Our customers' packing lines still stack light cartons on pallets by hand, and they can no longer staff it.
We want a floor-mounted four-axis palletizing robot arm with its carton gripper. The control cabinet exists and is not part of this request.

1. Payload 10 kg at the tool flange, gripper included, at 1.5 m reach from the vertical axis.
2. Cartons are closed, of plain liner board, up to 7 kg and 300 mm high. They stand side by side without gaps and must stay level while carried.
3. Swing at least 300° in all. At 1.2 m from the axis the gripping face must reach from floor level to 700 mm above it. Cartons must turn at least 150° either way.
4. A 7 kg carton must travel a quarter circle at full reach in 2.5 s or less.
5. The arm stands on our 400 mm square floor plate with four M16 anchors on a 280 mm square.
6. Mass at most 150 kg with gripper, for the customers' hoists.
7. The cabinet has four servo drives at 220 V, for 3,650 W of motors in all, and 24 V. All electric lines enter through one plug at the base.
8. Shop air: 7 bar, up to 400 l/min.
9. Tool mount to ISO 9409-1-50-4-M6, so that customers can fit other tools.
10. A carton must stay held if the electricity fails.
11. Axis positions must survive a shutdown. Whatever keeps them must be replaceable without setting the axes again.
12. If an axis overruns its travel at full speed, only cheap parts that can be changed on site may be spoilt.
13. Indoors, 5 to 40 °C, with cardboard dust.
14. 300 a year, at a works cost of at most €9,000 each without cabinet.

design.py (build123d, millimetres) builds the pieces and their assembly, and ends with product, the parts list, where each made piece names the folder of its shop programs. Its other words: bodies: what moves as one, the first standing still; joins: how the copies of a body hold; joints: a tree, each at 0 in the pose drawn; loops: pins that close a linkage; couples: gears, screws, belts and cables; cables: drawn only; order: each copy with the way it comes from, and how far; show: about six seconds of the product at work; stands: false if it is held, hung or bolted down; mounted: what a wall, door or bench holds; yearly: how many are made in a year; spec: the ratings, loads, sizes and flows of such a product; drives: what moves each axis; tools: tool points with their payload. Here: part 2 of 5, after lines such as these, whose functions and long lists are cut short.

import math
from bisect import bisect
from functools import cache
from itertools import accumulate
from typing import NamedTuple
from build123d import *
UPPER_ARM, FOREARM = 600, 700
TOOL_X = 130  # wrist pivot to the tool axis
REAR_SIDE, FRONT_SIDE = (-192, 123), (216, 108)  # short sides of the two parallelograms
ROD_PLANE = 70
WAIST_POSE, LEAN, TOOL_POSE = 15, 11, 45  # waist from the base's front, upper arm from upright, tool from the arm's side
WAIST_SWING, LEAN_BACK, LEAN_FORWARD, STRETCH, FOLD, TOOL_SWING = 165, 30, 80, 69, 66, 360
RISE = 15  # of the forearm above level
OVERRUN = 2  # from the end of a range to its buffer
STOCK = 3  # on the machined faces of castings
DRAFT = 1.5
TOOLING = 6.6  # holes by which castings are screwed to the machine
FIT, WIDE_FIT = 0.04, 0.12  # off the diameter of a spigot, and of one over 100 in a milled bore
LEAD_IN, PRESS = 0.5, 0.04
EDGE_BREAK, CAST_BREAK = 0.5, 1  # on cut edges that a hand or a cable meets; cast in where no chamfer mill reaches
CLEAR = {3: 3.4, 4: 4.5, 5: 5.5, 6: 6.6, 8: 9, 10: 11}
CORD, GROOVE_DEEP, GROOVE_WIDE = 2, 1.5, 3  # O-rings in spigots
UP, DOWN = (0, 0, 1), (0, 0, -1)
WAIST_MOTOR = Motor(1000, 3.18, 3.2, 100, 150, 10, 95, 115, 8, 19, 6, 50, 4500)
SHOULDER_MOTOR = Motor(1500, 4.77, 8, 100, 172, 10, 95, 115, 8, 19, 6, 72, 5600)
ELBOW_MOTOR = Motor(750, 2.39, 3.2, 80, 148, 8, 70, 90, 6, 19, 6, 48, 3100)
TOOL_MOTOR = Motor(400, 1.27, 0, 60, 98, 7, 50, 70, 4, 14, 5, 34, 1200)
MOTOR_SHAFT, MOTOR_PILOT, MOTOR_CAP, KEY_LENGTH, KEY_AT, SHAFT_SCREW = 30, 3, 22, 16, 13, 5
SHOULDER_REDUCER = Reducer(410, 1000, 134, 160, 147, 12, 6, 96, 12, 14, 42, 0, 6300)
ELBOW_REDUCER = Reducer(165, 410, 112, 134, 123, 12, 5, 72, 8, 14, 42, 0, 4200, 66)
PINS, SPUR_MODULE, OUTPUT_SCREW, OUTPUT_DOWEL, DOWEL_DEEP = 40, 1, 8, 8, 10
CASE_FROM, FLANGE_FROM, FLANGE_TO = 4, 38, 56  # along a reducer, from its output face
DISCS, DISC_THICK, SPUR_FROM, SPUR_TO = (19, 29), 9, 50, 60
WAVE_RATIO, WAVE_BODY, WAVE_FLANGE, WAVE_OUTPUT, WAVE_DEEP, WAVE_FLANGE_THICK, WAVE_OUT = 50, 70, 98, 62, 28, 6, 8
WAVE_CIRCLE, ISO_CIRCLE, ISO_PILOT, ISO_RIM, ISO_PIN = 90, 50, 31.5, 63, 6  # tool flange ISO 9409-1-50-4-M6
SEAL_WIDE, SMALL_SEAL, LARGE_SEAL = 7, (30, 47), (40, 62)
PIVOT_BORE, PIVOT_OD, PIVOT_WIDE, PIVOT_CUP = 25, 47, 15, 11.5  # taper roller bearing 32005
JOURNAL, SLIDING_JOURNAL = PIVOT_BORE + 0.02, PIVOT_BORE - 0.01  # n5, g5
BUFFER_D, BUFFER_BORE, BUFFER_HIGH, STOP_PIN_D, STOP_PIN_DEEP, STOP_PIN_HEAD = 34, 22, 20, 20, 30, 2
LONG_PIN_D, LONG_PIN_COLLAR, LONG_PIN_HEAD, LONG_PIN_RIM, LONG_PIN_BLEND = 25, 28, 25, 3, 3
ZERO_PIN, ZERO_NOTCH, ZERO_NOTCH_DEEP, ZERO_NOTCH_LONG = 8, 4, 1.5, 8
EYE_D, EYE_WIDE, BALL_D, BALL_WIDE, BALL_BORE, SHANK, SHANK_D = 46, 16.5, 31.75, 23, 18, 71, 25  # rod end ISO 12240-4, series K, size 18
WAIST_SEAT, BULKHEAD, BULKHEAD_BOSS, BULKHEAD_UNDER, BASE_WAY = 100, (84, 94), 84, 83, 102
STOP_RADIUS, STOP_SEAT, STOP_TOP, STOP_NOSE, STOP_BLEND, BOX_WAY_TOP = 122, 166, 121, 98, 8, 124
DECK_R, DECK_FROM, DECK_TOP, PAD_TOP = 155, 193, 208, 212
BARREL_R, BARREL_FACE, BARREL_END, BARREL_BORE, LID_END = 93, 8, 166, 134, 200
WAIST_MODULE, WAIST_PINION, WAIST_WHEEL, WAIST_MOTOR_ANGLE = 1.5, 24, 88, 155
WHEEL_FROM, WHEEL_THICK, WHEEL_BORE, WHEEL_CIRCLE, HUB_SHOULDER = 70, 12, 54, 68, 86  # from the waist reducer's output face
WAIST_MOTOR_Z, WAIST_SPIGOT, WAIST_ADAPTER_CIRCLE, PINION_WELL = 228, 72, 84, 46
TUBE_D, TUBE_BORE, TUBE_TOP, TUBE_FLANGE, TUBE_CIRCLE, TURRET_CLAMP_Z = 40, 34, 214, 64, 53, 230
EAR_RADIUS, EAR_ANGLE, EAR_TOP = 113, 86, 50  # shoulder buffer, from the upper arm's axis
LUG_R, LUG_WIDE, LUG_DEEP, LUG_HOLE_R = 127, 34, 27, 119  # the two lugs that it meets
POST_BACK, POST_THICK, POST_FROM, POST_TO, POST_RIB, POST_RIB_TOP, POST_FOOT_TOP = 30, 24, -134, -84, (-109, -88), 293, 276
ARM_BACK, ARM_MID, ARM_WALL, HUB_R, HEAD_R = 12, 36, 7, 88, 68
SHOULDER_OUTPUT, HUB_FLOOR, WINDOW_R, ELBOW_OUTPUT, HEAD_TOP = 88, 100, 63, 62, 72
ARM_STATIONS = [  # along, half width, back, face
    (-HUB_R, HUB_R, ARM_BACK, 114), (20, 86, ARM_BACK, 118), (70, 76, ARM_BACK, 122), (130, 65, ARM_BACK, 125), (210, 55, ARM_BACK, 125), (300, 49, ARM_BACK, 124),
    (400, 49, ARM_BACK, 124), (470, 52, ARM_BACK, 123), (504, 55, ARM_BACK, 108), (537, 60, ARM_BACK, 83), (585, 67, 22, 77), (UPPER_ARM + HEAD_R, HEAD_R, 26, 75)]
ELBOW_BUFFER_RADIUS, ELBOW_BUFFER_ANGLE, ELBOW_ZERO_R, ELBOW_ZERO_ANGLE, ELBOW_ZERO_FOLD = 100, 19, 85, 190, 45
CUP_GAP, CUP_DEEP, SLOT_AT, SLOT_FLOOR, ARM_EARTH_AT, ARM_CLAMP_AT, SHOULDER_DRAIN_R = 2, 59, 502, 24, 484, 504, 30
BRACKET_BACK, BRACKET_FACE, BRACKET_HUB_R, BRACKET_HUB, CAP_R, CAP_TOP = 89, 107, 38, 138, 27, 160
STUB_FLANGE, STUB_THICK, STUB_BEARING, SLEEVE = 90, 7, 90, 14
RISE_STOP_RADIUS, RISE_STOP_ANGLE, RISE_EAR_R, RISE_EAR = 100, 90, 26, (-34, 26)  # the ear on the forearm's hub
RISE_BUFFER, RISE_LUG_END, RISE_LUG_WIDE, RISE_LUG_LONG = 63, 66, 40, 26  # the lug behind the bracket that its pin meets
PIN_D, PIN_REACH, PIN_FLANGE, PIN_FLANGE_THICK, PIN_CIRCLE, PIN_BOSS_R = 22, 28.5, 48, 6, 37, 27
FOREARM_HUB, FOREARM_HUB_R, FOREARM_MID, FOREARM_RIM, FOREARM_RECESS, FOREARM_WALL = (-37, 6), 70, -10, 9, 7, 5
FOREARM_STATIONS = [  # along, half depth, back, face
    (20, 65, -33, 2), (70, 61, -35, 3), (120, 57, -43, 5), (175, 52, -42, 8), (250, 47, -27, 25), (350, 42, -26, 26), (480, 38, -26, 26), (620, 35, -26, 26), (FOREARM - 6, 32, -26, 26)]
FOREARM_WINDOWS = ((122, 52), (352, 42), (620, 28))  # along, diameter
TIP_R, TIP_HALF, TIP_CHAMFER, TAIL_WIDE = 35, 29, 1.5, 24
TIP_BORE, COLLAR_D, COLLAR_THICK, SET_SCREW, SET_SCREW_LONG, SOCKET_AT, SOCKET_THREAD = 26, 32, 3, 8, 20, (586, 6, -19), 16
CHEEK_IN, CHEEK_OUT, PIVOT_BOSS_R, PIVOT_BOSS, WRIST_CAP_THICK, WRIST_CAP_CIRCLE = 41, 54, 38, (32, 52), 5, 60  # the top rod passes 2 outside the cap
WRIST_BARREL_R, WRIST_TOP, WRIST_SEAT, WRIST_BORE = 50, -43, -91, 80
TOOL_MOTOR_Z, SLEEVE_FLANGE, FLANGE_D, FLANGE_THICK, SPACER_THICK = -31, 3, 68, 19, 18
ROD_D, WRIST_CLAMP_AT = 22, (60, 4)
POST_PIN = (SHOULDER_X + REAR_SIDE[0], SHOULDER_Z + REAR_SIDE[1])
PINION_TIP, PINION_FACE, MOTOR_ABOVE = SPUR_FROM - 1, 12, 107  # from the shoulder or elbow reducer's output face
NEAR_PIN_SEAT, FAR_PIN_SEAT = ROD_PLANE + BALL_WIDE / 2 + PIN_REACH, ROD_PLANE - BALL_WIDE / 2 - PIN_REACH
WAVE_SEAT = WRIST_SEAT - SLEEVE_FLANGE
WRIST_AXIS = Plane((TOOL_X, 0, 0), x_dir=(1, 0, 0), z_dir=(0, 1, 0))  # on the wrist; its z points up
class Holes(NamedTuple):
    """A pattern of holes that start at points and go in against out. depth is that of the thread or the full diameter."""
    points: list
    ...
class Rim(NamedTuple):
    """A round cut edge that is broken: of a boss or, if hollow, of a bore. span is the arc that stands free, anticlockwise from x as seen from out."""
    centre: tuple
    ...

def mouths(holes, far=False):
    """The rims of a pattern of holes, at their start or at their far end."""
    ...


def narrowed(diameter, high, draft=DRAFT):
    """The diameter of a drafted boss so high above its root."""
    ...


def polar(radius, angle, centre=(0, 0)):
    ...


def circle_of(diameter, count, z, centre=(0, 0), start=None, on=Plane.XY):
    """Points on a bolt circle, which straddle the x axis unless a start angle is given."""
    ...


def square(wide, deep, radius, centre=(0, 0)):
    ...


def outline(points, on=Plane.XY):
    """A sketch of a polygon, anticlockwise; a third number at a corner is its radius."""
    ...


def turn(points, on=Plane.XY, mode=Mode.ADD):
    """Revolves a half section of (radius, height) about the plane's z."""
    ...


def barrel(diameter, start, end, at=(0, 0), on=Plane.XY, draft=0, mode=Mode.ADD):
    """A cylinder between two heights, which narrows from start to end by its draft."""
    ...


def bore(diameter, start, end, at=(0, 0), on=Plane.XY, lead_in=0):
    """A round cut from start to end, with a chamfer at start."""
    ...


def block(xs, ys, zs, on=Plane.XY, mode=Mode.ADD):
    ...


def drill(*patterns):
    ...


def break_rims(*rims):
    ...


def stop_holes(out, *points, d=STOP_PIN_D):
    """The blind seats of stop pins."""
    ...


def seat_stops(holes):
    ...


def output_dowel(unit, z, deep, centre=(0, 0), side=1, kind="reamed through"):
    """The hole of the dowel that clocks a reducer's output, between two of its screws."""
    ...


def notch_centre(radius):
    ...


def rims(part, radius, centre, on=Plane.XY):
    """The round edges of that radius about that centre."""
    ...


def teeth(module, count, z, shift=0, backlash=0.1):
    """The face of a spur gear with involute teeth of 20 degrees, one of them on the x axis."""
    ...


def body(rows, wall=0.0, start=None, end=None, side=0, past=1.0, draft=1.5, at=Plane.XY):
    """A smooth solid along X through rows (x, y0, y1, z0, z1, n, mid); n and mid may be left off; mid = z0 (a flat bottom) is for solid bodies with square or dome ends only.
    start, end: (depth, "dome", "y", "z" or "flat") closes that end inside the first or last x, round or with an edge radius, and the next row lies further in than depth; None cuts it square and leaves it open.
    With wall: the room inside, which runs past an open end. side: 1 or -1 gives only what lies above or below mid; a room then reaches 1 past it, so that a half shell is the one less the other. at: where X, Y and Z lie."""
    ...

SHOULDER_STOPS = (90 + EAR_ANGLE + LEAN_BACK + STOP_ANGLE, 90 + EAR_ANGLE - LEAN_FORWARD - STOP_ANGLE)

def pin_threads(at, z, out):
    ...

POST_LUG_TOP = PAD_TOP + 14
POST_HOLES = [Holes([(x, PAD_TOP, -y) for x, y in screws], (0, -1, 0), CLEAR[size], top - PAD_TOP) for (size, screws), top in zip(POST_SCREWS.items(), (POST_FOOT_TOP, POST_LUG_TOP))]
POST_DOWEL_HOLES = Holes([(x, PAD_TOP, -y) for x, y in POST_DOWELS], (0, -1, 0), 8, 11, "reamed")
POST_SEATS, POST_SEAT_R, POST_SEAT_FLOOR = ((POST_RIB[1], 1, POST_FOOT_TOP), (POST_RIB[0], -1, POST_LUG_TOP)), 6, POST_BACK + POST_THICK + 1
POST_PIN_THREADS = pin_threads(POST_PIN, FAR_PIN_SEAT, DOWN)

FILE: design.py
@cache
def rod_post_casting():
    (x, y), sole, back = POST_PIN, PAD_TOP - STOCK, Plane.XY.offset(POST_BACK)
    with BuildPart() as column:
        extrude(outline([(POST_FROM, sole), (POST_TO, sole), (POST_TO, y - 42, 25), (x + 22, y - 10), (x - 24, y + 10), (POST_FROM, y - 40, 60)], back), POST_THICK - 2, taper=DRAFT)
        fillet(column.edges().group_by(Axis.Z)[-1].filter_by(lambda e: sole + 5 < e.center().Y < y - 5), 4)
    with BuildPart() as post:
        add(column.part)
        barrel(2 * PIN_BOSS_R + 6, POST_BACK, POST_BACK + POST_THICK, POST_PIN, draft=DRAFT)
        fillet(rims(post, PIN_BOSS_R + 2.4, (x, y, POST_BACK + POST_THICK)), 1.5)
        barrel(2 * PIN_BOSS_R, POST_BACK, POST_BACK - STOCK, POST_PIN, draft=5)
        extrude(outline([(POST_RIB[0], sole), (POST_RIB[1], sole), (POST_RIB[1], POST_RIB_TOP, 4), (POST_RIB[0], POST_RIB_TOP, 4)], back), 78, taper=1.1)
        extrude(outline([(POST_RIB[1] - 6, sole), (-57, sole), (-57, POST_FOOT_TOP + STOCK, 5), (POST_RIB[1] - 6, POST_FOOT_TOP + STOCK)], back), 72, taper=1.1)
        extrude(outline([(POST_FROM + 1, sole), (POST_RIB[0] + 6, sole), (POST_RIB[0] + 6, POST_LUG_TOP + STOCK), (POST_FROM + 1, POST_LUG_TOP + STOCK, 3)], back), 49, taper=1.1)
    return post.part


def make_rod_post():
    with BuildPart() as post:
        add(rod_post_casting())
        block((-DECK_R, 0), (PAD_TOP - STOCK, PAD_TOP), (0, DECK_R), mode=Mode.SUBTRACT)
        bore(2 * PIN_BOSS_R + 2, POST_BACK - STOCK, FAR_PIN_SEAT, POST_PIN)
        bore(PIN_D, FAR_PIN_SEAT, ROD_PLANE, POST_PIN, lead_in=LEAD_IN)
        for rib, side, seat in POST_SEATS:  # under the screws' heads
            extrude(outline([(rib, seat, POST_SEAT_R), (rib + side * 50, seat), (rib + side * 50, seat + 13), (rib, seat + 13)][::side], Plane.XY.offset(POST_SEAT_FLOOR)), 60, mode=Mode.SUBTRACT)
        drill(*POST_HOLES, POST_DOWEL_HOLES, POST_PIN_THREADS)
    return post.part


# ---------------------------------------------------------------- upper arm
ARM_ROWS = [(x, -half, half, back, face, (4.5, 7), ARM_MID) for x, half, back, face in ARM_STATIONS]
ARM_ENDS = dict(start=(HUB_R, "z"), end=(HEAD_R, "z"))
ELBOW, EAR = (UPPER_ARM, 0), polar(EAR_RADIUS, EAR_ANGLE)
ELBOW_BUFFER = polar(ELBOW_BUFFER_RADIUS, 180 - ELBOW_BUFFER_ANGLE, ELBOW)
PILOT_DEEP, HEAD_RELIEF = 3, ELBOW_OUTPUT - FLANGE_FROM + ELBOW_REDUCER.case_screw + 2
CASE_RELIEF = 6  # round each pilot the cup's floor is faced, so much wider than the reducer's turning case and 1 clear of it
ARM_SHOULDER_HOLES = Holes(circle_of(SHOULDER_REDUCER.output_circle, SHOULDER_REDUCER.output_count, SHOULDER_OUTPUT), DOWN, CLEAR[OUTPUT_SCREW], HUB_FLOOR - SHOULDER_OUTPUT)
ARM_ELBOW_HOLES = Holes(circle_of(ELBOW_REDUCER.output_circle, ELBOW_REDUCER.output_count, ELBOW_OUTPUT, ELBOW), DOWN, CLEAR[OUTPUT_SCREW], HEAD_TOP - ELBOW_OUTPUT)
BUFFER_SEAT = ARM_BACK - 1
ARM_STOPS = stop_holes(DOWN, (*EAR, BUFFER_SEAT), (*ELBOW_BUFFER, BUFFER_SEAT))
ARM_DOWELS = [output_dowel(SHOULDER_REDUCER, SHOULDER_OUTPUT, HUB_FLOOR - SHOULDER_OUTPUT), output_dowel(ELBOW_REDUCER, ELBOW_OUTPUT, HEAD_TOP - ELBOW_OUTPUT, ELBOW)]
ARM_DRAIN_HOLE = Holes([(0, -SHOULDER_DRAIN_R, SHOULDER_OUTPUT)], DOWN, 14, HUB_FLOOR - SHOULDER_OUTPUT)  # over the shoulder's grease outlet
ARM_ZEROS = [Holes([(*at, ARM_BACK - 1)], DOWN, ZERO_PIN, deep, "reamed through") for at, deep in ((polar(LUG_HOLE_R, SHOULDER_STOPS[1] - 90), ARM_WALL + 3), (polar(ELBOW_ZERO_R, ELBOW_ZERO_ANGLE, ELBOW), SLOT_FLOOR + 1 - ARM_BACK))]
ARM_EARTH_THREAD, ELBOW_CLAMP_THREAD = (Holes([(x, 0, SLOT_FLOOR)], UP, size, SLOT_FLOOR + 1 - ARM_BACK, "tapped through") for x, size in ((ARM_EARTH_AT, 5), (ARM_CLAMP_AT, 8)))
ARM_CLAMP_THREAD = Holes([(26, 0, HUB_FLOOR)], UP, 8, HUB_FLOOR - SHOULDER_OUTPUT, "tapped through")
STUB_PILOT, HUB_BOSS = 24, 24
ARM_TOOLING = [Holes([(0, 0, HUB_FLOOR + STOCK)], UP, TOOLING, 12), Holes([(*EAR, EAR_TOP)], UP, TOOLING, EAR_TOP + STOCK - BUFFER_SEAT)]
BUFFER_PADS, BUFFER_PAD_ROOT = ((EAR, BUFFER_D - 1), (ELBOW_BUFFER, BUFFER_D + 4)), ARM_MID - 4
ARM_BACK_RIMS = [Rim((*at, BUFFER_SEAT), DOWN, narrowed(d, BUFFER_PAD_ROOT - BUFFER_SEAT)) for at, d in BUFFER_PADS]
ARM_FACE_RIMS = [Rim((0, 0, HUB_FLOOR + STOCK), UP, 2 * WINDOW_R - 8, True), Rim((0, 0, HUB_FLOOR + STOCK), UP, HUB_BOSS)]
ARM_MOUTHS = mouths(ARM_DRAIN_HOLE, far=True)


@cache
def upper_arm_body():
    """The outside, with the ear and the pad that carry the buffers."""
    with BuildPart() as arm:
        add(body(ARM_ROWS, **ARM_ENDS))
        tip = EAR_RADIUS + BUFFER_D / 2
        ear = outline([(70, -34), (tip, -22, 16), (tip, 22, 16), (70, 34)], Plane(Rot(0, 0, EAR_ANGLE) * Pos(0, 0, ARM_MID)))
        for end in (ARM_BACK + 1, EAR_TOP):
            extrude(ear, end - ARM_MID, taper=DRAFT)
        for at, diameter in BUFFER_PADS:
            barrel(diameter, BUFFER_PAD_ROOT, BUFFER_SEAT - STOCK, at, draft=DRAFT)
    return arm.part


@cache
def upper_arm_windows():
    """The pear-shaped opening over the shoulder's screws and the slot under the elbow, where the harness goes in and out, and the stub's recess."""
    with BuildPart() as windows:
        with BuildSketch(Plane.XY.offset(HUB_FLOOR + STOCK)):
            Circle(WINDOW_R)
            with Locations((112, 0)):
                Circle(24)
            touch = math.degrees(math.acos((WINDOW_R - 24) / 112))
            Polygon(polar(WINDOW_R, -touch), polar(24, -touch, (112, 0)), polar(24, touch, (112, 0)), polar(WINDOW_R, touch), align=None)
        extrude(amount=45, taper=-3)
        with BuildSketch(Plane.XY.offset(HEAD_TOP)):
            with Locations((SLOT_AT, 0)):
                SlotOverall(64, 48)
        extrude(amount=76, taper=-2)
        barrel(STUB_FLANGE + 7, HEAD_TOP + STOCK, HEAD_TOP + 22, ELBOW, draft=-4)
    return windows.part


@cache
def upper_arm_tunnel():
    """The cored cable way between the two cups."""
    with BuildPart() as tunnel:
        add(body([(40, *ARM_ROWS[1][1:]), *ARM_ROWS[2:-2]], ARM_WALL))
        turn([(0, 0), (HUB_R + 1, 0), (HUB_R + 1, 64), (79, 78), (79, 92), (WINDOW_R + 4, HUB_FLOOR + STOCK + 1), (0, HUB_FLOOR + STOCK + 1)], mode=Mode.SUBTRACT)
        block((0, 66), (-HUB_R, HUB_R), (0, 140), mode=Mode.SUBTRACT)
        barrel(2 * HEAD_R + 2, 0, 140, ELBOW, mode=Mode.SUBTRACT)
        barrel(2 * HEAD_R + 18, 0, HEAD_RELIEF + 6, ELBOW, mode=Mode.SUBTRACT)
        barrel(BUFFER_D + 8, 0, BUFFER_SEAT + STOP_PIN_DEEP + 11, ELBOW_BUFFER, mode=Mode.SUBTRACT)
        block((ARM_EARTH_AT - 7, UPPER_ARM), (-HEAD_R, HEAD_R), (0, SLOT_FLOOR), mode=Mode.SUBTRACT)
    return tunnel.part


@cache
def upper_arm_cups():
    """The two cups in the back, which take the reducers."""
    flange, neck, small = SHOULDER_REDUCER.flange / 2 + CUP_GAP - STOCK - 0.5, SHOULDER_REDUCER.body / 2 + 4, ELBOW_REDUCER.body / 2 + 4
    hub_floor, head_floor = (output - PILOT_DEEP - STOCK for output in (SHOULDER_OUTPUT, ELBOW_OUTPUT))
    with BuildPart() as cups:
        revolve(outline([(0, 0), (flange + 1, 0), (flange - 0.4, CUP_DEEP + 2, 3), (neck + 1, 68), (neck, hub_floor, 1), (HUB_BOSS / 2 + 2, hub_floor), (HUB_BOSS / 2, SHOULDER_OUTPUT + 6, 2), (0, SHOULDER_OUTPUT + 6)], Plane.XZ))
        with Locations(ELBOW):
            add(Solid.revolve(outline([(0, 0), (HEAD_R + 4, 0), (HEAD_R + 3, HEAD_RELIEF), (small + 0.8, HEAD_RELIEF), (small, head_floor, 1), (0, head_floor)], Plane.XZ).face(), 360, Axis.Z))
    return cups.part


@cache
def upper_arm_casting():
    with BuildPart() as arm:
        add(upper_arm_body())
        for room in (upper_arm_windows(), upper_arm_tunnel(), upper_arm_cups()):
            add(room, mode=Mode.SUBTRACT)
        # The head is set back for the elbow reducer's flange and its screws
        extrude(outline([(UPPER_ARM - 48, -HUB_R), (UPPER_ARM + HUB_R, -HUB_R), (UPPER_ARM + HUB_R, HUB_R), (UPPER_ARM - 48, HUB_R)], Plane.XY.offset(HEAD_RELIEF)), -HEAD_RELIEF, taper=-3, mode=Mode.SUBTRACT)
    return arm.part


def make_upper_arm():
    with BuildPart() as arm:
        add(upper_arm_casting())
        bore(SHOULDER_REDUCER.flange + 2 * CUP_GAP, 0, CUP_DEEP)
        for unit, output, at in ((SHOULDER_REDUCER, SHOULDER_OUTPUT, (0, 0)), (ELBOW_REDUCER, ELBOW_OUTPUT, ELBOW)):
            bore(unit.body + CASE_RELIEF, output - PILOT_DEEP - STOCK - 1, output - PILOT_DEEP, at)
            bore(unit.output, output - PILOT_DEEP, output, at, lead_in=LEAD_IN)
        for at in (EAR, ELBOW_BUFFER):
            bore(BUFFER_D + 6, 0, BUFFER_SEAT, at)
        turn([(HUB_BOSS / 2, HUB_FLOOR), (WINDOW_R - 4, HUB_FLOOR), (WINDOW_R - 4, HUB_FLOOR + STOCK), (HUB_BOSS / 2, HUB_FLOOR + STOCK)], mode=Mode.SUBTRACT)
        bore(STUB_FLANGE + 4, HEAD_TOP + STOCK, HEAD_TOP, ELBOW)
        bore(STUB_PILOT, HEAD_TOP, ELBOW_OUTPUT, ELBOW, lead_in=LEAD_IN)
        drill(ARM_SHOULDER_HOLES, ARM_ELBOW_HOLES, *ARM_DOWELS, ARM_DRAIN_HOLE, *ARM_ZEROS, ARM_CLAMP_THREAD, ELBOW_CLAMP_THREAD, ARM_EARTH_THREAD, *ARM_TOOLING)
        seat_stops(ARM_STOPS)
        break_rims(*ARM_BACK_RIMS, *ARM_FACE_RIMS, *ARM_MOUTHS)
    return arm.part


# ---------------------------------------------------------------- elbow bracket
BRACKET_OUTLINE = [(REAR_SIDE[0], REAR_SIDE[1] + 23), (REAR_SIDE[0], REAR_SIDE[1] - 20), (-92, 68, 55), (-46, -40, 36), (38, -40, 36), (40, 75, 42), (FRONT_SIDE[0], FRONT_SIDE[1] - 22), (FRONT_SIDE[0], FRONT_SIDE[1] + 25)]
# The rising forearm's pin meets the lug close behind the plate, 9 degrees short of the front parallelogram's dead centre
RISE_LUG = Plane(Rot(0, 0, RISE_STOP_ANGLE + RISE + OVERRUN) * Pos(RISE_STOP_RADIUS, BUFFER_D / 2 + RISE_LUG_LONG / 2, RISE_LUG_END))
CUP_FROM = STUB_BEARING + PIVOT_WIDE - PIVOT_CUP
CUP_TO, BRACKET_LIP, CAP_CIRCLE = CUP_FROM + 2 * PIVOT_CUP + SLEEVE, 82, 65
BRACKET_PIN_THREADS = [pin_threads(at, NEAR_PIN_SEAT, UP) for at in (REAR_SIDE, FRONT_SIDE)]
BRACKET_CAP_THREADS = Holes(circle_of(CAP_CIRCLE, 4, BRACKET_HUB), UP, 4, 9, "tapped")
BRACKET_PARTING, BRACKET_CORE = BRACKET_BACK + 10, 35
BRACKET_RIMS = [Rim((0, 0, BRACKET_HUB), UP, narrowed(2 * BRACKET_HUB_R + 1, BRACKET_HUB - BRACKET_FACE + 5, 1.1)),
                *(Rim((*at, NEAR_PIN_SEAT), UP, narrowed(2 * PIN_BOSS_R, NEAR_PIN_SEAT - BRACKET_PARTING)) for at in (REAR_SIDE, FRONT_SIDE))]


@cache
def elbow_bracket_casting():
    plate = outline(BRACKET_OUTLINE, Plane.XY.offset(BRACKET_PARTING))
    with BuildPart() as bracket:
        extrude(plate, BRACKET_FACE - BRACKET_PARTING, taper=DRAFT)
        extrude(plate, BRACKET_BACK - BRACKET_PARTING, taper=DRAFT)
        fillet(bracket.edges().group_by(Axis.Z)[-1].filter_by(lambda e: REAR_SIDE[0] + 5 < e.center().X < FRONT_SIDE[0] - 5), 4)
        for at in (REAR_SIDE, FRONT_SIDE):
            barrel(2 * PIN_BOSS_R, BRACKET_PARTING, NEAR_PIN_SEAT + STOCK, at, draft=DRAFT)
            barrel(2 * PIN_BOSS_R, BRACKET_PARTING, BRACKET_BACK - 5, at, draft=DRAFT)
        barrel(2 * BRACKET_HUB_R + 1, BRACKET_FACE - 5, BRACKET_HUB + STOCK, draft=1.1)
        fillet(rims(bracket, BRACKET_HUB_R, (0, 0, BRACKET_FACE)), 3)
        barrel(54, BRACKET_PARTING, BRACKET_LIP, draft=3)
        extrude(outline(square(RISE_LUG_WIDE, RISE_LUG_LONG, 10), RISE_LUG), BRACKET_BACK - RISE_LUG_END, taper=-1.1)
        fillet(bracket.edges().filter_by(lambda e: abs(e.center().Z - BRACKET_BACK) < 0.1 and math.dist(tuple(e.center())[:2], tuple(RISE_LUG.origin)[:2]) < 24), 5)
        bore(BRACKET_CORE, BRACKET_LIP, BRACKET_HUB + STOCK)
    return bracket.part


def make_elbow_bracket():
    with BuildPart() as bracket:
        add(elbow_bracket_casting())
        for at in (REAR_SIDE, FRONT_SIDE):
            bore(2 * PIN_BOSS_R + 2, NEAR_PIN_SEAT, NEAR_PIN_SEAT + STOCK, at)
            bore(PIN_D, NEAR_PIN_SEAT, ROD_PLANE, at, lead_in=LEAD_IN)
        bore(2 * BRACKET_HUB_R + 2, BRACKET_HUB, BRACKET_HUB + STOCK)
        # Bearing seat and room for the cage
        bore(PIVOT_OD, BRACKET_HUB, CUP_FROM, lead_in=LEAD_IN)
        bore(PIVOT_OD - 3, BRACKET_HUB, BRACKET_BACK - 1)
        drill(*BRACKET_PIN_THREADS, BRACKET_CAP_THREADS)
        break_rims(*BRACKET_RIMS)
    return bracket.part


# ---------------------------------------------------------------- forearm
TIP = (FOREARM, 0)
TAIL_ANGLE = 270 - LEAN - ELBOW_BUFFER_ANGLE - STRETCH - OVERRUN - math.degrees(math.asin((BUFFER_D + TAIL_WIDE) / 2 / ELBOW_BUFFER_RADIUS))
FOREARM_ZERO = Holes([(*polar(ELBOW_ZERO_R, ELBOW_ZERO_ANGLE - 180 - ELBOW_ZERO_FOLD), FOREARM_HUB[1])], UP, ZERO_PIN, FOREARM_HUB[1] - FOREARM_HUB[0], "reamed through")
RISE_STOP_AT = polar(RISE_STOP_RADIUS, RISE_STOP_ANGLE)
RISE_STOP = Holes([(*RISE_STOP_AT, RISE_EAR[1])], UP, LONG_PIN_D, RISE_EAR[1] - RISE_EAR[0], "reamed through", jig=True)
SET_SCREW_THREAD = Holes([(FOREARM, -TIP_R, 0)], (0, -1, 0), SET_SCREW, TIP_R - TIP_BORE / 2 + 1, "tapped through")
SOCKET_HOLE = Holes([(*SOCKET_AT[:2], SOCKET_AT[2] - 1)], DOWN, SOCKET_THREAD, FOREARM_WALL + 2, "tapped through", fine=1.5)
HOSE_HOLE = Holes([(SOCKET_AT[0] - 30, 0, SOCKET_AT[2] - 1)], DOWN, 12, FOREARM_WALL + 2)

GROMMET_HOLE = Holes([(FOREARM_WINDOWS[2][0], 0, SOCKET_AT[2] - 1)], DOWN, FOREARM_WINDOWS[2][1], FOREARM_WALL + 2)
FOREARM_CASE_THREADS = Holes(circle_of(ELBOW_REDUCER.case_circle, ELBOW_REDUCER.case_count, FOREARM_HUB[1]), UP, ELBOW_REDUCER.case_screw, 13, "tapped")
FOREARM_ADAPTER_THREADS = Holes(circle_of(ELBOW_REDUCER.case_circle, 4, FOREARM_HUB[0], start=15), DOWN, 5, 13, "tapped")
FOREARM_NEAR_RIMS = [Rim((0, 0, FOREARM_HUB[1]), UP, narrowed(2 * FOREARM_HUB_R, FOREARM_HUB[1] - FOREARM_MID), span=(RISE_STOP_ANGLE + 42, RISE_STOP_ANGLE + 318)),
                     Rim((*RISE_STOP_AT, RISE_EAR[1]), UP, narrowed(2 * RISE_EAR_R, RISE_EAR[1] - FOREARM_MID)), Rim((*TIP, TIP_HALF), UP, COLLAR_D + 6, True)]
FOREARM_FAR_RIMS = [Rim((0, 0, FOREARM_HUB[0]), DOWN, narrowed(2 * FOREARM_HUB_R, FOREARM_HUB[0] - FOREARM_MID)), Rim((*TIP, -TIP_HALF), DOWN, TIP_BORE, True)]
FOREARM_MOUTHS = [*mouths(RISE_STOP, far=True), Rim((FOREARM, EDGE_BREAK - TIP_R, 0), SET_SCREW_THREAD.out, SET_SCREW, True, rise=EDGE_BREAK),
                  *(Rim((*FOREARM_ZERO.points[0][:2], z - out[2] * under), out, ZERO_PIN, True, (45, 405), under + EDGE_BREAK) for z, out, under in zip(FOREARM_STATIONS[1][2:], (DOWN, UP), (1, 0.5)))]


@cache
def forearm_body():
    """The outside: a box girder with a raised rim along each edge, between the elbow's ring and the wrist's eye."""
    web = [(x, half - FOREARM_RIM, back + FOREARM_RECESS, face - FOREARM_RECESS) for x, half, back, face in FOREARM_STATIONS[1:]]
    web[-1] = (FOREARM - TIP_R - 6, *web[-1][1:])
    web[0] = (FOREARM_HUB_R + 6, *web[0][1:])
    with BuildPart() as arm:
        add(body([(x, -half, half, back, face, 9, FOREARM_MID) for x, half, back, face in FOREARM_STATIONS]))
        add(body([(x, -half, half, face, face + 24, 9, face + 12) for x, half, back, face in web], start=(9, "flat"), end=(9, "flat"), draft=4), mode=Mode.SUBTRACT)
        add(body([(x, -half, half, back - 24, back, 9, back - 12) for x, half, back, face in web], start=(9, "flat"), end=(9, "flat"), draft=4), mode=Mode.SUBTRACT)
        for end in (FOREARM_HUB[0] - STOCK, FOREARM_HUB[1] + STOCK):
            barrel(2 * FOREARM_HUB_R, FOREARM_MID, end, draft=DRAFT)
        # The eye's chamfers lead the wrist's felt rings on
        rim, end, chamfer_deep = TIP_HALF - TIP_CHAMFER, TIP_HALF + STOCK, TIP_CHAMFER + STOCK
        low, high = (TIP_R - abs(z - FOREARM_MID) * math.tan(math.radians(DRAFT)) for z in (-rim, rim))
        turn([(0, -end), (low - chamfer_deep, -end), (low, -rim), (TIP_R, FOREARM_MID), (high, rim), (high - chamfer_deep, end), (0, end)], Plane.XY.shift_origin((*TIP, 0)))
        # The elbow's buffer meets the tail when the arm is stretched, and the girder's underside when it is folded
        tail = outline([(FOREARM_HUB_R - 16, -TAIL_WIDE / 2 - 18), (ELBOW_BUFFER_RADIUS + 8, -TAIL_WIDE / 2, 4), (ELBOW_BUFFER_RADIUS + 8, TAIL_WIDE / 2, 4), (FOREARM_HUB_R - 6, TAIL_WIDE / 2)],
                       Plane(Rot(0, 0, TAIL_ANGLE) * Pos(0, 0, FOREARM_MID)))
        for reach in (14, -14):
            extrude(tail, reach, taper=DRAFT)
        # The ear for the pin that meets the bracket's lug
        root, frame = FOREARM_HUB_R - 30, Plane(Rot(0, 0, RISE_STOP_ANGLE) * Pos(0, 0, FOREARM_MID))
        with BuildSketch(frame, mode=Mode.PRIVATE) as ear:
            Polygon((root, -RISE_EAR_R - 24), (RISE_STOP_RADIUS, 1 - RISE_EAR_R), (RISE_STOP_RADIUS, RISE_EAR_R - 1), (root, RISE_EAR_R + 24), align=None)
        for rim, end in ((FOREARM_HUB[1] + STOCK, RISE_EAR[1] + STOCK), (RISE_EAR[0], RISE_EAR[0])):
            extrude(ear.sketch, rim - FOREARM_MID, taper=DRAFT)
            barrel(2 * RISE_EAR_R, FOREARM_MID, end, RISE_STOP_AT, draft=DRAFT)
    return arm.part


@cache
def forearm_room():
    """The cable way inside the girder."""
    inset = FOREARM_RECESS + FOREARM_WALL
    rows = [(x, FOREARM_RIM - half + 1, half - FOREARM_RIM - 1, back + inset, face - inset, 6) for x, half, back, face in FOREARM_STATIONS[1:]]
    return body([(FOREARM_HUB_R + 14, *rows[0][1:]), *rows[1:-1], (FOREARM - TIP_R - 8, *rows[-1][1:])], start=(7, "flat"), end=(7, "flat"))


@cache
def forearm_casting():
    with BuildPart() as arm:
        add(forearm_body())
        add(forearm_room(), mode=Mode.SUBTRACT)
        for x, diameter in FOREARM_WINDOWS:  # the last one is cast closed on the far side, and drilled
            bore(diameter, 60, -60 if x < GROMMET_HOLE.points[0][0] else 0, (x, 0))
        bore(ELBOW_REDUCER.body - 2 * STOCK, -60, 60)
    return arm.part


def make_forearm():
    with BuildPart() as arm:
        add(forearm_casting())
        bore(2 * FOREARM_HUB_R + 1, FOREARM_HUB[1], FOREARM_HUB[1] + STOCK)
        bore(2 * FOREARM_HUB_R + 1, FOREARM_HUB[0], FOREARM_HUB[0] - STOCK)
        bore(2 * RISE_EAR_R + 2, RISE_EAR[1], RISE_EAR[1] + STOCK, RISE_STOP_AT)
        bore(ELBOW_REDUCER.body, FOREARM_HUB[1], FOREARM_MID, lead_in=1)
        bore(ELBOW_REDUCER.body, FOREARM_HUB[0], FOREARM_MID, lead_in=1)
        for side in (1, -1):
            bore(2 * TIP_R + 1, side * TIP_HALF, side * (TIP_HALF + STOCK), TIP)
        bore(COLLAR_D + 6, TIP_HALF, TIP_HALF - COLLAR_THICK, TIP)
        bore(TIP_BORE, TIP_HALF - COLLAR_THICK, -TIP_HALF, TIP, lead_in=LEAD_IN)
        drill(FOREARM_CASE_THREADS, FOREARM_ADAPTER_THREADS, FOREARM_ZERO, SET_SCREW_THREAD, SOCKET_HOLE, HOSE_HOLE, GROMMET_HOLE)
        seat_stops(RISE_STOP)
        break_rims(*FOREARM_NEAR_RIMS, *FOREARM_FAR_RIMS, *FOREARM_MOUTHS)
    return arm.part


# ---------------------------------------------------------------- wrist
CHEEK_FOOT = [(-20, -30), (56, WRIST_SEAT + 0.5, 6), (TOOL_X + 4, WRIST_SEAT + 0.5)]
HORN_CHEEK = [*CHEEK_FOOT, (FRONT_SIDE[0] + 21, FRONT_SIDE[1] - 12), (FRONT_SIDE[0] - 17, FRONT_SIDE[1] + 17), (114, 21, 14), (66, 22, 70), (10, 35)]
PLAIN_CHEEK = [*CHEEK_FOOT, (TOOL_X + 24, WRIST_TOP - 6), (100, 12, 25), (10, 35)]
CHEEK_POCKET = [(46, 8, 6), (44, -36, 8), (34, -52, 3), (62, -75, 5), (TOOL_X - 6, -75, 6), (200, 50, 5), (118, 4, 16)]
WRIST_CAP_THREADS = [Holes(circle_of(WRIST_CAP_CIRCLE, 4, side * PIVOT_BOSS[1], start=0), (0, 0, side), 4, 12, "tapped") for side in (1, -1)]
WRIST_PIN_THREADS = pin_threads(FRONT_SIDE, FAR_PIN_SEAT, DOWN)
WRIST_CLAMP_THREAD = Holes([(*WRIST_CLAMP_AT, -CHEEK_IN)], UP, 8, CHEEK_OUT - CHEEK_IN, "tapped through")
WRIST_WAVE_THREADS = Holes(circle_of(WAVE_CIRCLE, 8, WRIST_SEAT, on=WRIST_AXIS), (0, -1, 0), 4, 12, "tapped")
WRIST_CAP_RIMS = [[Rim((0, 0, side * PIVOT_BOSS[1]), (0, 0, side), narrowed(2 * PIVOT_BOSS_R + 1, PIVOT_BOSS[1] - PIVOT_BOSS[0]), span=tuple(sorted((side * 68, side * 245)))),
                   Rim((0, 0, side * CHEEK_OUT), (0, 0, side), 2 * PIVOT_BOSS_R + 2, True)] for side in (1, -1)]
WRIST_PIN_RIM = Rim((*FRONT_SIDE, FAR_PIN_SEAT), DOWN, narrowed(2 * PIN_BOSS_R + 2, STOCK))
WRIST_SEAT_RIM = Rim((TOOL_X, WRIST_SEAT, 0), (0, -1, 0), 2 * WRIST_BARREL_R, span=(-82, 82))


@cache
def wrist_casting():
    with BuildPart() as wrist:
        for side, cheek in ((1, HORN_CHEEK), (-1, PLAIN_CHEEK)):
            with BuildPart() as plate:
                extrude(outline(cheek, Plane.XY.offset(side * CHEEK_IN)), side * (CHEEK_OUT - CHEEK_IN), taper=DRAFT)
                if side > 0:
                    extrude(outline(CHEEK_POCKET, Plane.XY.offset(CHEEK_OUT)), -3, taper=30, mode=Mode.SUBTRACT)
            barrel(2 * PIVOT_BOSS_R + 1, side * PIVOT_BOSS[0], side * (PIVOT_BOSS[1] + STOCK), draft=DRAFT)
        block((54, TOOL_X), (WRIST_SEAT + 0.5, WRIST_SEAT + 12), (-CHEEK_IN, CHEEK_IN))  # floor between the cheeks
        barrel(2 * PIN_BOSS_R + 2, FAR_PIN_SEAT - STOCK, CHEEK_OUT + 1, FRONT_SIDE, draft=DRAFT)
        revolve(outline([(WRIST_BORE / 2 - STOCK, WRIST_SEAT - STOCK), (WRIST_BARREL_R, WRIST_SEAT - STOCK), (WRIST_BARREL_R, WRIST_TOP, 4), (WRIST_BORE / 2 - STOCK, WRIST_TOP)], Plane.XY.shift_origin((TOOL_X, 0, 0))), Axis(WRIST_AXIS.origin, WRIST_AXIS.z_dir))
        bore(WRIST_BORE - 2 * STOCK, WRIST_SEAT - STOCK, WRIST_TOP, on=WRIST_AXIS)
    return wrist.part


def make_wrist():
    with BuildPart() as wrist:
        add(wrist_casting())
        for side in (1, -1):
            bore(2 * PIVOT_BOSS_R + 2, side * PIVOT_BOSS[1], side * (PIVOT_BOSS[1] + STOCK))
            bore(PIVOT_OD, side * PIVOT_BOSS[1], 0, lead_in=LEAD_IN)
        bore(2 * PIN_BOSS_R + 4, FAR_PIN_SEAT - STOCK, FAR_PIN_SEAT, FRONT_SIDE)
        bore(PIN_D, FAR_PIN_SEAT, ROD_PLANE, FRONT_SIDE, lead_in=LEAD_IN)
        bore(2 * WRIST_BARREL_R + 2, WRIST_SEAT - STOCK, WRIST_SEAT, on=WRIST_AXIS)
        bore(WRIST_BORE, WRIST_SEAT, WRIST_TOP, on=WRIST_AXIS, lead_in=LEAD_IN)
        bore(ZERO_NOTCH, WRIST_SEAT, WRIST_SEAT + ZERO_NOTCH_LONG, notch_centre(WRIST_BARREL_R), WRIST_AXIS)
        drill(*WRIST_CAP_THREADS, WRIST_PIN_THREADS, WRIST_WAVE_THREADS, WRIST_CLAMP_THREAD)
        break_rims(*WRIST_CAP_RIMS[0], *WRIST_CAP_RIMS[1], WRIST_PIN_RIM, WRIST_SEAT_RIM)
    return wrist.part


# ---------------------------------------------------------------- turned pieces
# A section is the half outline (radius, height), anticlockwise; a third number is a chamfer.
def spigot(diameter, play=FIT):
    return (diameter - play) / 2


def groove(diameter, z, play=FIT):
    """The corners of an O-ring groove in a spigot, from z upward."""
    return [(spigot(diameter, play), z), (diameter / 2 - GROOVE_DEEP, z), (diameter / 2 - GROOVE_DEEP, z + GROOVE_WIDE), (spigot(diameter, play), z + GROOVE_WIDE)]


def motor_seat(motor, seal, z):
    """The corners of a motor's pilot recess and the lip seal's bore under it, from the motor's face at z downward."""
    floor = z - PILOT_RECESS
    return [(motor.pilot / 2, z, LEAD_IN), (motor.pilot / 2, floor), (seal[1] / 2, floor, LEAD_IN), (seal[1] / 2, floor - SEAL_WIDE), (seal[0] / 2 + 3, floor - SEAL_WIDE)]


def turned(section, *patterns):
    with BuildPart() as piece:
        turn(section)
        drill(*patterns)
    return piece.part


PILOT_RECESS = MOTOR_PILOT + 0.5
# Motor adapters, gears, shafts and the cable tube
WAIST_ADAPTER_THICK, WAIST_ADAPTER_GROOVE = WAIST_MOTOR_Z - PAD_TOP, -6
WAIST_ADAPTER = [(LARGE_SEAL[0] / 2 + 3, -9), (spigot(WAIST_SPIGOT), -9, LEAD_IN), *groove(WAIST_SPIGOT, WAIST_ADAPTER_GROOVE), (spigot(WAIST_SPIGOT), 0), (66, 0), (66, WAIST_ADAPTER_THICK), *motor_seat(WAIST_MOTOR, LARGE_SEAL, WAIST_ADAPTER_THICK)]
# The adapter has its own screws, sunk under the motor's pilot; the motor's screws end in it
WAIST_ADAPTER_HOLES = Holes(circle_of(WAIST_ADAPTER_CIRCLE, 4, WAIST_ADAPTER_THICK - PILOT_RECESS, start=0), UP, CLEAR[5], WAIST_ADAPTER_THICK - PILOT_RECESS, sunk=(9.5, 5.5))
WAIST_ADAPTER_THREADS = Holes(circle_of(WAIST_MOTOR.circle, 4, WAIST_ADAPTER_THICK), UP, WAIST_MOTOR.screw, WAIST_ADAPTER_THICK, "tapped through")


def make_waist_adapter():
    with BuildPart() as adapter:
        turn(WAIST_ADAPTER)
        Box(WAIST_MOTOR.square, WAIST_MOTOR.square, 60, mode=Mode.INTERSECT)
        drill(WAIST_ADAPTER_HOLES, WAIST_ADAPTER_THREADS)
    return adapter.part


SHOULDER_ADAPTER_FLANGE, SHOULDER_ADAPTER_TOP = SHOULDER_OUTPUT - FLANGE_TO - BARREL_FACE, MOTOR_ABOVE - FLANGE_TO
SPIGOT_ROOM = SHOULDER_REDUCER.length - FLANGE_TO + 1
SHOULDER_ADAPTER = [(SMALL_SEAL[0] / 2 + 3, 30), (46, 30), (46, SPIGOT_ROOM), (SHOULDER_REDUCER.body / 2, SPIGOT_ROOM), (SHOULDER_REDUCER.body / 2, 0, 1), (SHOULDER_REDUCER.flange / 2, 0, LEAD_IN), (SHOULDER_REDUCER.flange / 2, SHOULDER_ADAPTER_FLANGE, LEAD_IN),
                    (spigot(BARREL_BORE, WIDE_FIT), SHOULDER_ADAPTER_FLANGE), (spigot(BARREL_BORE, WIDE_FIT), SHOULDER_ADAPTER_TOP, 1), *motor_seat(SHOULDER_MOTOR, SMALL_SEAL, SHOULDER_ADAPTER_TOP)]
SHOULDER_ADAPTER_HOLES = Holes(circle_of(SHOULDER_REDUCER.case_circle, SHOULDER_REDUCER.case_count, SHOULDER_ADAPTER_FLANGE), UP, CLEAR[SHOULDER_REDUCER.case_screw], SHOULDER_ADAPTER_FLANGE)
SHOULDER_ADAPTER_THREADS = Holes(circle_of(SHOULDER_MOTOR.circle, 4, SHOULDER_ADAPTER_TOP), UP, SHOULDER_MOTOR.screw, 18, "tapped")
# The shoulder's grease comes in here, by a pipe through the lid, and leaves through the reducer's output face
SHOULDER_GREASE_WAY = Holes([(SHOULDER_MOTOR.square / 2 + 8, 0, SHOULDER_ADAPTER_TOP)], UP, 7, SHOULDER_ADAPTER_TOP - SPIGOT_ROOM)
SHOULDER_GREASE_PORT = Holes(SHOULDER_GREASE_WAY.points, UP, 8, 10, "tapped", fine=1)


def make_shoulder_adapter():
    return turned(SHOULDER_ADAPTER, SHOULDER_ADAPTER_HOLES, SHOULDER_ADAPTER_THREADS, SHOULDER_GREASE_WAY, SHOULDER_GREASE_PORT)


ELBOW_ADAPTER_TOP, ELBOW_ADAPTER_DEEP, ELBOW_ADAPTER_GROOVE = MOTOR_ABOVE - ELBOW_OUTPUT + FOREARM_HUB[0], 12, -8
# Its nose is centred in the reducer's case; the spigot in the forearm only seals
ELBOW_NOSE, ELBOW_NECK, ELBOW_NOSE_ROOM = *(z + 1 - ELBOW_OUTPUT + FOREARM_HUB[0] for z in (SPUR_TO, ELBOW_REDUCER.length)), 80
ELBOW_ADAPTER = [(SMALL_SEAL[0] / 2 + 3, -ELBOW_ADAPTER_DEEP), (ELBOW_NOSE_ROOM / 2, -ELBOW_ADAPTER_DEEP), (ELBOW_NOSE_ROOM / 2, ELBOW_NOSE), (spigot(ELBOW_REDUCER.inside), ELBOW_NOSE, LEAD_IN), (spigot(ELBOW_REDUCER.inside), ELBOW_NECK),
                 (spigot(ELBOW_REDUCER.body, WIDE_FIT), ELBOW_NECK, LEAD_IN), *groove(ELBOW_REDUCER.body, ELBOW_ADAPTER_GROOVE, WIDE_FIT), (spigot(ELBOW_REDUCER.body, WIDE_FIT), 0),
                 (FOREARM_HUB_R - 2, 0), (FOREARM_HUB_R - 2, ELBOW_ADAPTER_TOP, 1), *motor_seat(ELBOW_MOTOR, SMALL_SEAL, ELBOW_ADAPTER_TOP)]
ELBOW_ADAPTER_HOLES = Holes([(x, -y, ELBOW_ADAPTER_TOP) for x, y, z in FOREARM_ADAPTER_THREADS.points], UP, CLEAR[5], ELBOW_ADAPTER_TOP)
ELBOW_ADAPTER_THREADS = Holes(circle_of(ELBOW_MOTOR.circle, 4, ELBOW_ADAPTER_TOP), UP, ELBOW_MOTOR.screw, 14, "tapped")
ELBOW_GREASE_PORTS = Holes(circle_of(ELBOW_MOTOR.square + 14, 2, ELBOW_ADAPTER_TOP), UP, 8, 10, "tapped", fine=1)
ELBOW_GREASE_WAYS = Holes(ELBOW_GREASE_PORTS.points, UP, 5, ELBOW_ADAPTER_TOP - ELBOW_NOSE)


def make_elbow_adapter():
    return turned(ELBOW_ADAPTER, ELBOW_ADAPTER_HOLES, ELBOW_ADAPTER_THREADS, ELBOW_GREASE_PORTS, ELBOW_GREASE_WAYS)


TOOL_ADAPTER_TOP = TOOL_MOTOR_Z - WAVE_SEAT
TOOL_ADAPTER = [(SMALL_SEAL[0] / 2 + 3, WAVE_DEEP + 12), (WAVE_BODY / 2, WAVE_DEEP + 12), (WAVE_BODY / 2, 0, 1), (WAVE_FLANGE / 2, 0), (WAVE_FLANGE / 2, SLEEVE_FLANGE), (spigot(WRIST_BORE), SLEEVE_FLANGE),
                (spigot(WRIST_BORE), TOOL_ADAPTER_TOP, LEAD_IN), *motor_seat(TOOL_MOTOR, SMALL_SEAL, TOOL_ADAPTER_TOP)]
TOOL_ADAPTER_HOLES = Holes(circle_of(WAVE_CIRCLE, 8, 0), DOWN, CLEAR[4], SLEEVE_FLANGE)
TOOL_ADAPTER_THREADS = Holes(circle_of(TOOL_MOTOR.circle, 4, TOOL_ADAPTER_TOP), UP, TOOL_MOTOR.screw, 10, "tapped")


def make_tool_adapter():
    return turned(TOOL_ADAPTER, TOOL_ADAPTER_HOLES, TOOL_ADAPTER_THREADS)


class Pinion(NamedTuple):
    """A pinion with a hub for the motor's shaft and the lip seal. Its tip is z = 0."""
    module: float
    teeth: int
    shift: float
    face: int
    neck: float
    hub_from: int
    hub: int
    cone: float
    motor_face: int

    @property
    def top(self):
        return self.motor_face - MOTOR_PILOT - 1

    @property
    def floor(self):
        return self.motor_face - MOTOR_SHAFT

    @property
    def relief(self):
        """The groove in which the keyway's slotting tool runs out."""
        shaft, deep, top = WAIST_MOTOR.shaft / 2, KEYWAY_DEEP + 0.3, self.top - KEYWAY_LONG
        return [(shaft, top), (shaft + deep, top), (shaft + deep, top - KEYWAY_RELIEF), (shaft, top - KEYWAY_RELIEF)]

    @property
    def section(self):
        tip, shaft = self.module * (self.teeth / 2 + 1 + self.shift), WAIST_MOTOR.shaft / 2
        return [(CLEAR[SHAFT_SCREW] / 2, 0), (tip, 0, LEAD_IN), (tip, self.face), (self.neck / 2, self.face), (self.neck / 2, self.hub_from), (self.hub / 2, self.hub_from, self.cone), (self.hub / 2, self.top, LEAD_IN),
                (shaft, self.top, LEAD_IN), *self.relief, (shaft, self.floor), (CLEAR[SHAFT_SCREW] / 2, self.floor)]


PINION_SHIFT, BACKLASH, KEYWAY_DEEP, KEYWAY_LONG, KEYWAY_RELIEF = 0.3, 0.1, 2.8, 17.5, 3
WAIST_PINION_Z = WAIST_SEAT + WHEEL_FROM - 1
WAIST_GEAR = Pinion(WAIST_MODULE, WAIST_PINION, 0, WHEEL_THICK + 2, 31, 28, LARGE_SEAL[0], 3, WAIST_MOTOR_Z - WAIST_PINION_Z)
INPUT_GEAR = Pinion(SPUR_MODULE, SHOULDER_REDUCER.sun, PINION_SHIFT, PINION_FACE, 11.5, 23, SMALL_SEAL[0], 7, MOTOR_ABOVE - PINION_TIP)


def pinion(gear):
    with BuildPart() as piece:
        turn(gear.section)
        with BuildPart(mode=Mode.SUBTRACT):
            barrel(gear.hub + 4, 0, gear.face)
            extrude(teeth(gear.module, gear.teeth, 0, gear.shift, BACKLASH), gear.face, dir=UP, mode=Mode.SUBTRACT)
        block((0, WAIST_MOTOR.shaft / 2 + KEYWAY_DEEP), (-WAIST_MOTOR.key / 2, WAIST_MOTOR.key / 2), (gear.top - KEYWAY_LONG, gear.top), mode=Mode.SUBTRACT)  # keyway DIN 6885
    return piece.part


def make_waist_pinion():
    return pinion(WAIST_GEAR)


def make_input_pinion():
    return pinion(INPUT_GEAR)


WHEEL_TIP = WAIST_MODULE * (WAIST_WHEEL / 2 + 1)
WHEEL = [(WHEEL_BORE / 2, 0, LEAD_IN), (WHEEL_TIP, 0), (WHEEL_TIP, WHEEL_THICK), (WHEEL_BORE / 2, WHEEL_THICK, LEAD_IN)]
WHEEL_HOLES = Holes(circle_of(WHEEL_CIRCLE, 6, WHEEL_THICK), UP, CLEAR[5], WHEEL_THICK, sunk=(10, 4))


def make_waist_wheel():
    with BuildPart() as wheel:
        extrude(teeth(WAIST_MODULE, WAIST_WHEEL, 0, 0, BACKLASH), WHEEL_THICK, dir=UP)
        for z in (0, WHEEL_THICK):
            bore(WHEEL_BORE, z, WHEEL_THICK / 2, lead_in=LEAD_IN)
        drill(WHEEL_HOLES)
    return wheel.part


TUBE_LENGTH, TUBE_FLANGE_THICK = TUBE_TOP - WAIST_SEAT, 5
CABLE_TUBE = [(TUBE_BORE / 2, -TUBE_FLANGE_THICK, 1.5), (TUBE_FLANGE / 2, -TUBE_FLANGE_THICK, LEAD_IN), (TUBE_FLANGE / 2, 0), (spigot(TUBE_D), 0), (spigot(TUBE_D), TUBE_LENGTH, 1), (TUBE_BORE / 2, TUBE_LENGTH, 1)]
TUBE_HOLES = Holes(circle_of(TUBE_CIRCLE, 4, -TUBE_FLANGE_THICK), DOWN, CLEAR[4], TUBE_FLANGE_THICK)


def make_cable_tube():
    return turned(CABLE_TUBE, TUBE_HOLES)


# Both cones slide on the stub, so that the bracket draws off by hand. The screw clamps them with their spacer, whose length sets the preload.
STUB_END = STUB_BEARING + 2 * PIVOT_WIDE + SLEEVE
STUB = [(0, HEAD_TOP - 6), (spigot(STUB_PILOT, 2 * FIT), HEAD_TOP - 6, LEAD_IN), (spigot(STUB_PILOT, 2 * FIT), HEAD_TOP), (STUB_FLANGE / 2, HEAD_TOP), (STUB_FLANGE / 2, HEAD_TOP + STUB_THICK, LEAD_IN), (16, HEAD_TOP + STUB_THICK), (16, STUB_BEARING),
        (SLIDING_JOURNAL / 2, STUB_BEARING), (SLIDING_JOURNAL / 2, STUB_END - 1, LEAD_IN), (0, STUB_END - 1)]
STUB_HOLES = Holes(circle_of(ELBOW_REDUCER.output_circle, ELBOW_REDUCER.output_count, HEAD_TOP + STUB_THICK), UP, CLEAR[OUTPUT_SCREW], STUB_THICK)
STUB_THREAD = Holes([(0, 0, STUB_END - 1)], UP, 10, 21, "tapped")


def make_elbow_stub():
    return turned(STUB, STUB_HOLES, STUB_THREAD)


BEARING_SLEEVE = [(PIVOT_OD / 2 - 3, 0), (spigot(PIVOT_OD), 0, LEAD_IN), (spigot(PIVOT_OD), SLEEVE, LEAD_IN), (PIVOT_OD / 2 - 3, SLEEVE)]


def make_bearing_sleeve():
    return turned(BEARING_SLEEVE)


CONE_SPACER = [(PIVOT_BORE / 2 + 0.1, 0), (PIVOT_BORE / 2 + 2.5, 0), (PIVOT_BORE / 2 + 2.5, SLEEVE), (PIVOT_BORE / 2 + 0.1, SLEEVE)]


def make_cone_spacer():
    return turned(CONE_SPACER)


# The wrist's shaft slides into the eye up to its collar; a set screw in the groove holds it. The threads in its ends draw the cones on and the shaft out.
WRIST_SHAFT_HALF, SHAFT_SEAT_R, SHAFT_GROOVE_R, SHAFT_GROOVE_HALF = TIP_HALF + PIVOT_WIDE, spigot(TIP_BORE, 0.02), 11.5, 5
WRIST_SHAFT = [(0, -WRIST_SHAFT_HALF), (JOURNAL / 2, -WRIST_SHAFT_HALF, 1), (JOURNAL / 2, 1 - TIP_HALF), (SHAFT_SEAT_R, 3 - TIP_HALF), (SHAFT_SEAT_R, -SHAFT_GROOVE_HALF), (SHAFT_GROOVE_R, -SHAFT_GROOVE_HALF),
               (SHAFT_GROOVE_R, SHAFT_GROOVE_HALF), (SHAFT_SEAT_R, SHAFT_GROOVE_HALF), (SHAFT_SEAT_R, TIP_HALF - COLLAR_THICK), (COLLAR_D / 2, TIP_HALF - COLLAR_THICK), (COLLAR_D / 2, TIP_HALF), (JOURNAL / 2, TIP_HALF),
               (JOURNAL / 2, WRIST_SHAFT_HALF, 1), (0, WRIST_SHAFT_HALF)]
WRIST_SHAFT_THREADS = [Holes([(0, 0, side * WRIST_SHAFT_HALF)], (0, 0, side), 8, 14, "tapped") for side in (-1, 1)]


def make_wrist_shaft():
    return turned(WRIST_SHAFT, *WRIST_SHAFT_THREADS)


# The stop pin's shoulder is z = 0. It is left soft, and is drawn out by the thread in its head
STOP_PIN_TOP, STOP_PIN_SEAT_R, LONG_PIN_SEAT_R = BUFFER_HIGH + STOP_PIN_HEAD, (STOP_PIN_D + PRESS) / 2, (LONG_PIN_D + PRESS) / 2
STOP_PIN_THREAD = Holes([(0, 0, STOP_PIN_TOP)], UP, 8, 12, "tapped")
STOP_PIN = [(STOP_PIN_THREAD.drill / 2, -STOP_PIN_DEEP), (STOP_PIN_SEAT_R, -STOP_PIN_DEEP, 1), (STOP_PIN_SEAT_R, 0), (BUFFER_BORE / 2, 0, 0.3), (BUFFER_BORE / 2, BUFFER_HIGH), (BUFFER_BORE / 2 + 2, BUFFER_HIGH),
            (BUFFER_BORE / 2 + 2, STOP_PIN_TOP, LEAD_IN), (STOP_PIN_THREAD.drill / 2, STOP_PIN_TOP)]


def make_stop_pin():
    return turned(STOP_PIN, STOP_PIN_THREAD)


class LongPin(NamedTuple):
    """A stop pin that bends in its neck, so that a crash is spread over a long stroke. Its shoulder is z = 0; the buffer snaps on over its head."""
    seat: int
    neck: int
    reach: int  # to the buffer
    blind: bool  # a pin for a blind seat is drilled through to vent it, and is drawn out by a thread

    @property
    def top(self):
        return self.reach + BUFFER_HIGH + LONG_PIN_RIM

    @property
    def neck_span(self):
        return LONG_PIN_RIM, self.reach - LONG_PIN_RIM

    @property
    def thread(self):
        return STOP_PIN_THREAD._replace(points=[(0, 0, self.top)])

    @property
    def section(self):
        way, head = STOP_PIN_THREAD.drill / 2 * self.blind, self.reach + BUFFER_HIGH
        return [(way, -self.seat), (LONG_PIN_SEAT_R, -self.seat, 1), (LONG_PIN_SEAT_R, 0), (LONG_PIN_COLLAR / 2, 0), (LONG_PIN_COLLAR / 2, self.reach), (BUFFER_BORE / 2, self.reach), (BUFFER_BORE / 2, head),
                (LONG_PIN_HEAD / 2, head), (LONG_PIN_HEAD / 2, self.top, 1.5), (way, self.top)]


WAIST_PIN, RISE_PIN = LongPin(STOP_PIN_DEEP, 22, STOP_SEAT - STOP_TOP, True), LongPin(RISE_STOP.depth, 17, RISE_BUFFER - RISE_EAR[1], False)


def long_pin(pin):
    start, end = pin.neck_span
    with BuildPart() as piece:
        turn(pin.section)
        revolve(outline([(pin.neck / 2, start, LONG_PIN_BLEND), (LONG_PIN_COLLAR, start), (LONG_PIN_COLLAR, end), (pin.neck / 2, end, LONG_PIN_BLEND)], Plane.XZ), mode=Mode.SUBTRACT)
        drill(*[pin.thread] * pin.blind)
    return piece.part


def make_waist_stop_pin():
    return long_pin(WAIST_PIN)


def make_rise_stop_pin():
    return long_pin(RISE_PIN)


# Caps, pins, rods and the lid
CAP_FLANGE, SHIM, CAP_GAP = 5, 0.5, 0.5  # the elbow cap's spigot clamps the cups, and its flange stands off by the gap
ELBOW_CAP = [(0, CAP_TOP - 6), (PIVOT_OD / 2 - 1.5, CAP_TOP - 6), (PIVOT_OD / 2 - 1.5, CUP_TO), (spigot(PIVOT_OD), CUP_TO, 0.3), (spigot(PIVOT_OD), BRACKET_HUB + CAP_GAP), (BRACKET_HUB_R - 0.5, BRACKET_HUB + CAP_GAP), (BRACKET_HUB_R - 0.5, BRACKET_HUB + CAP_FLANGE, 1),
             (CAP_R, BRACKET_HUB + CAP_FLANGE), (CAP_R, CAP_TOP, 2), (0, CAP_TOP)]
ELBOW_CAP_HOLES = Holes(circle_of(CAP_CIRCLE, 4, BRACKET_HUB + CAP_GAP), DOWN, 4.8, CAP_FLANGE - CAP_GAP)  # ISO 273 coarse


def make_elbow_cap():
    return turned(ELBOW_CAP, ELBOW_CAP_HOLES)


WRIST_CAP_DEEP = PIVOT_BOSS[1] - WRIST_SHAFT_HALF - SHIM
WRIST_CAP = [(0, -4), (PIVOT_OD / 2 - 5, -4), (PIVOT_OD / 2 - 5, -WRIST_CAP_DEEP), (spigot(PIVOT_OD), -WRIST_CAP_DEEP, LEAD_IN), (spigot(PIVOT_OD), 0), (PIVOT_BOSS_R - 1, 0), (PIVOT_BOSS_R - 1, WRIST_CAP_THICK, 1), (0, WRIST_CAP_THICK)]
WRIST_CAP_HOLES = Holes(circle_of(WRIST_CAP_CIRCLE, 4, WRIST_CAP_THICK, start=0), UP, CLEAR[4], WRIST_CAP_THICK, sunk=(8, 3))


def make_wrist_cap():
    return turned(WRIST_CAP, WRIST_CAP_HOLES)


PIN_END = PIN_REACH + BALL_WIDE - 0.5
ROD_PIN = [(0, 3 - PIN_FLANGE_THICK), (8, 3 - PIN_FLANGE_THICK), (8, -PIN_FLANGE_THICK, 1), (PIN_FLANGE / 2, -PIN_FLANGE_THICK, 1), (PIN_FLANGE / 2, 0), (spigot(PIN_D), 0), (spigot(PIN_D), PIN_REACH, LEAD_IN), (spigot(BALL_BORE), PIN_REACH),
           (spigot(BALL_BORE), PIN_END, LEAD_IN), (0, PIN_END)]
ROD_PIN_HOLES = Holes(circle_of(PIN_CIRCLE, 6, -PIN_FLANGE_THICK), DOWN, CLEAR[4], PIN_FLANGE_THICK)
ROD_PIN_THREAD = Holes([(0, 0, PIN_END)], UP, 10, 18, "tapped")


def make_rod_pin():
    return turned(ROD_PIN, ROD_PIN_HOLES, ROD_PIN_THREAD)
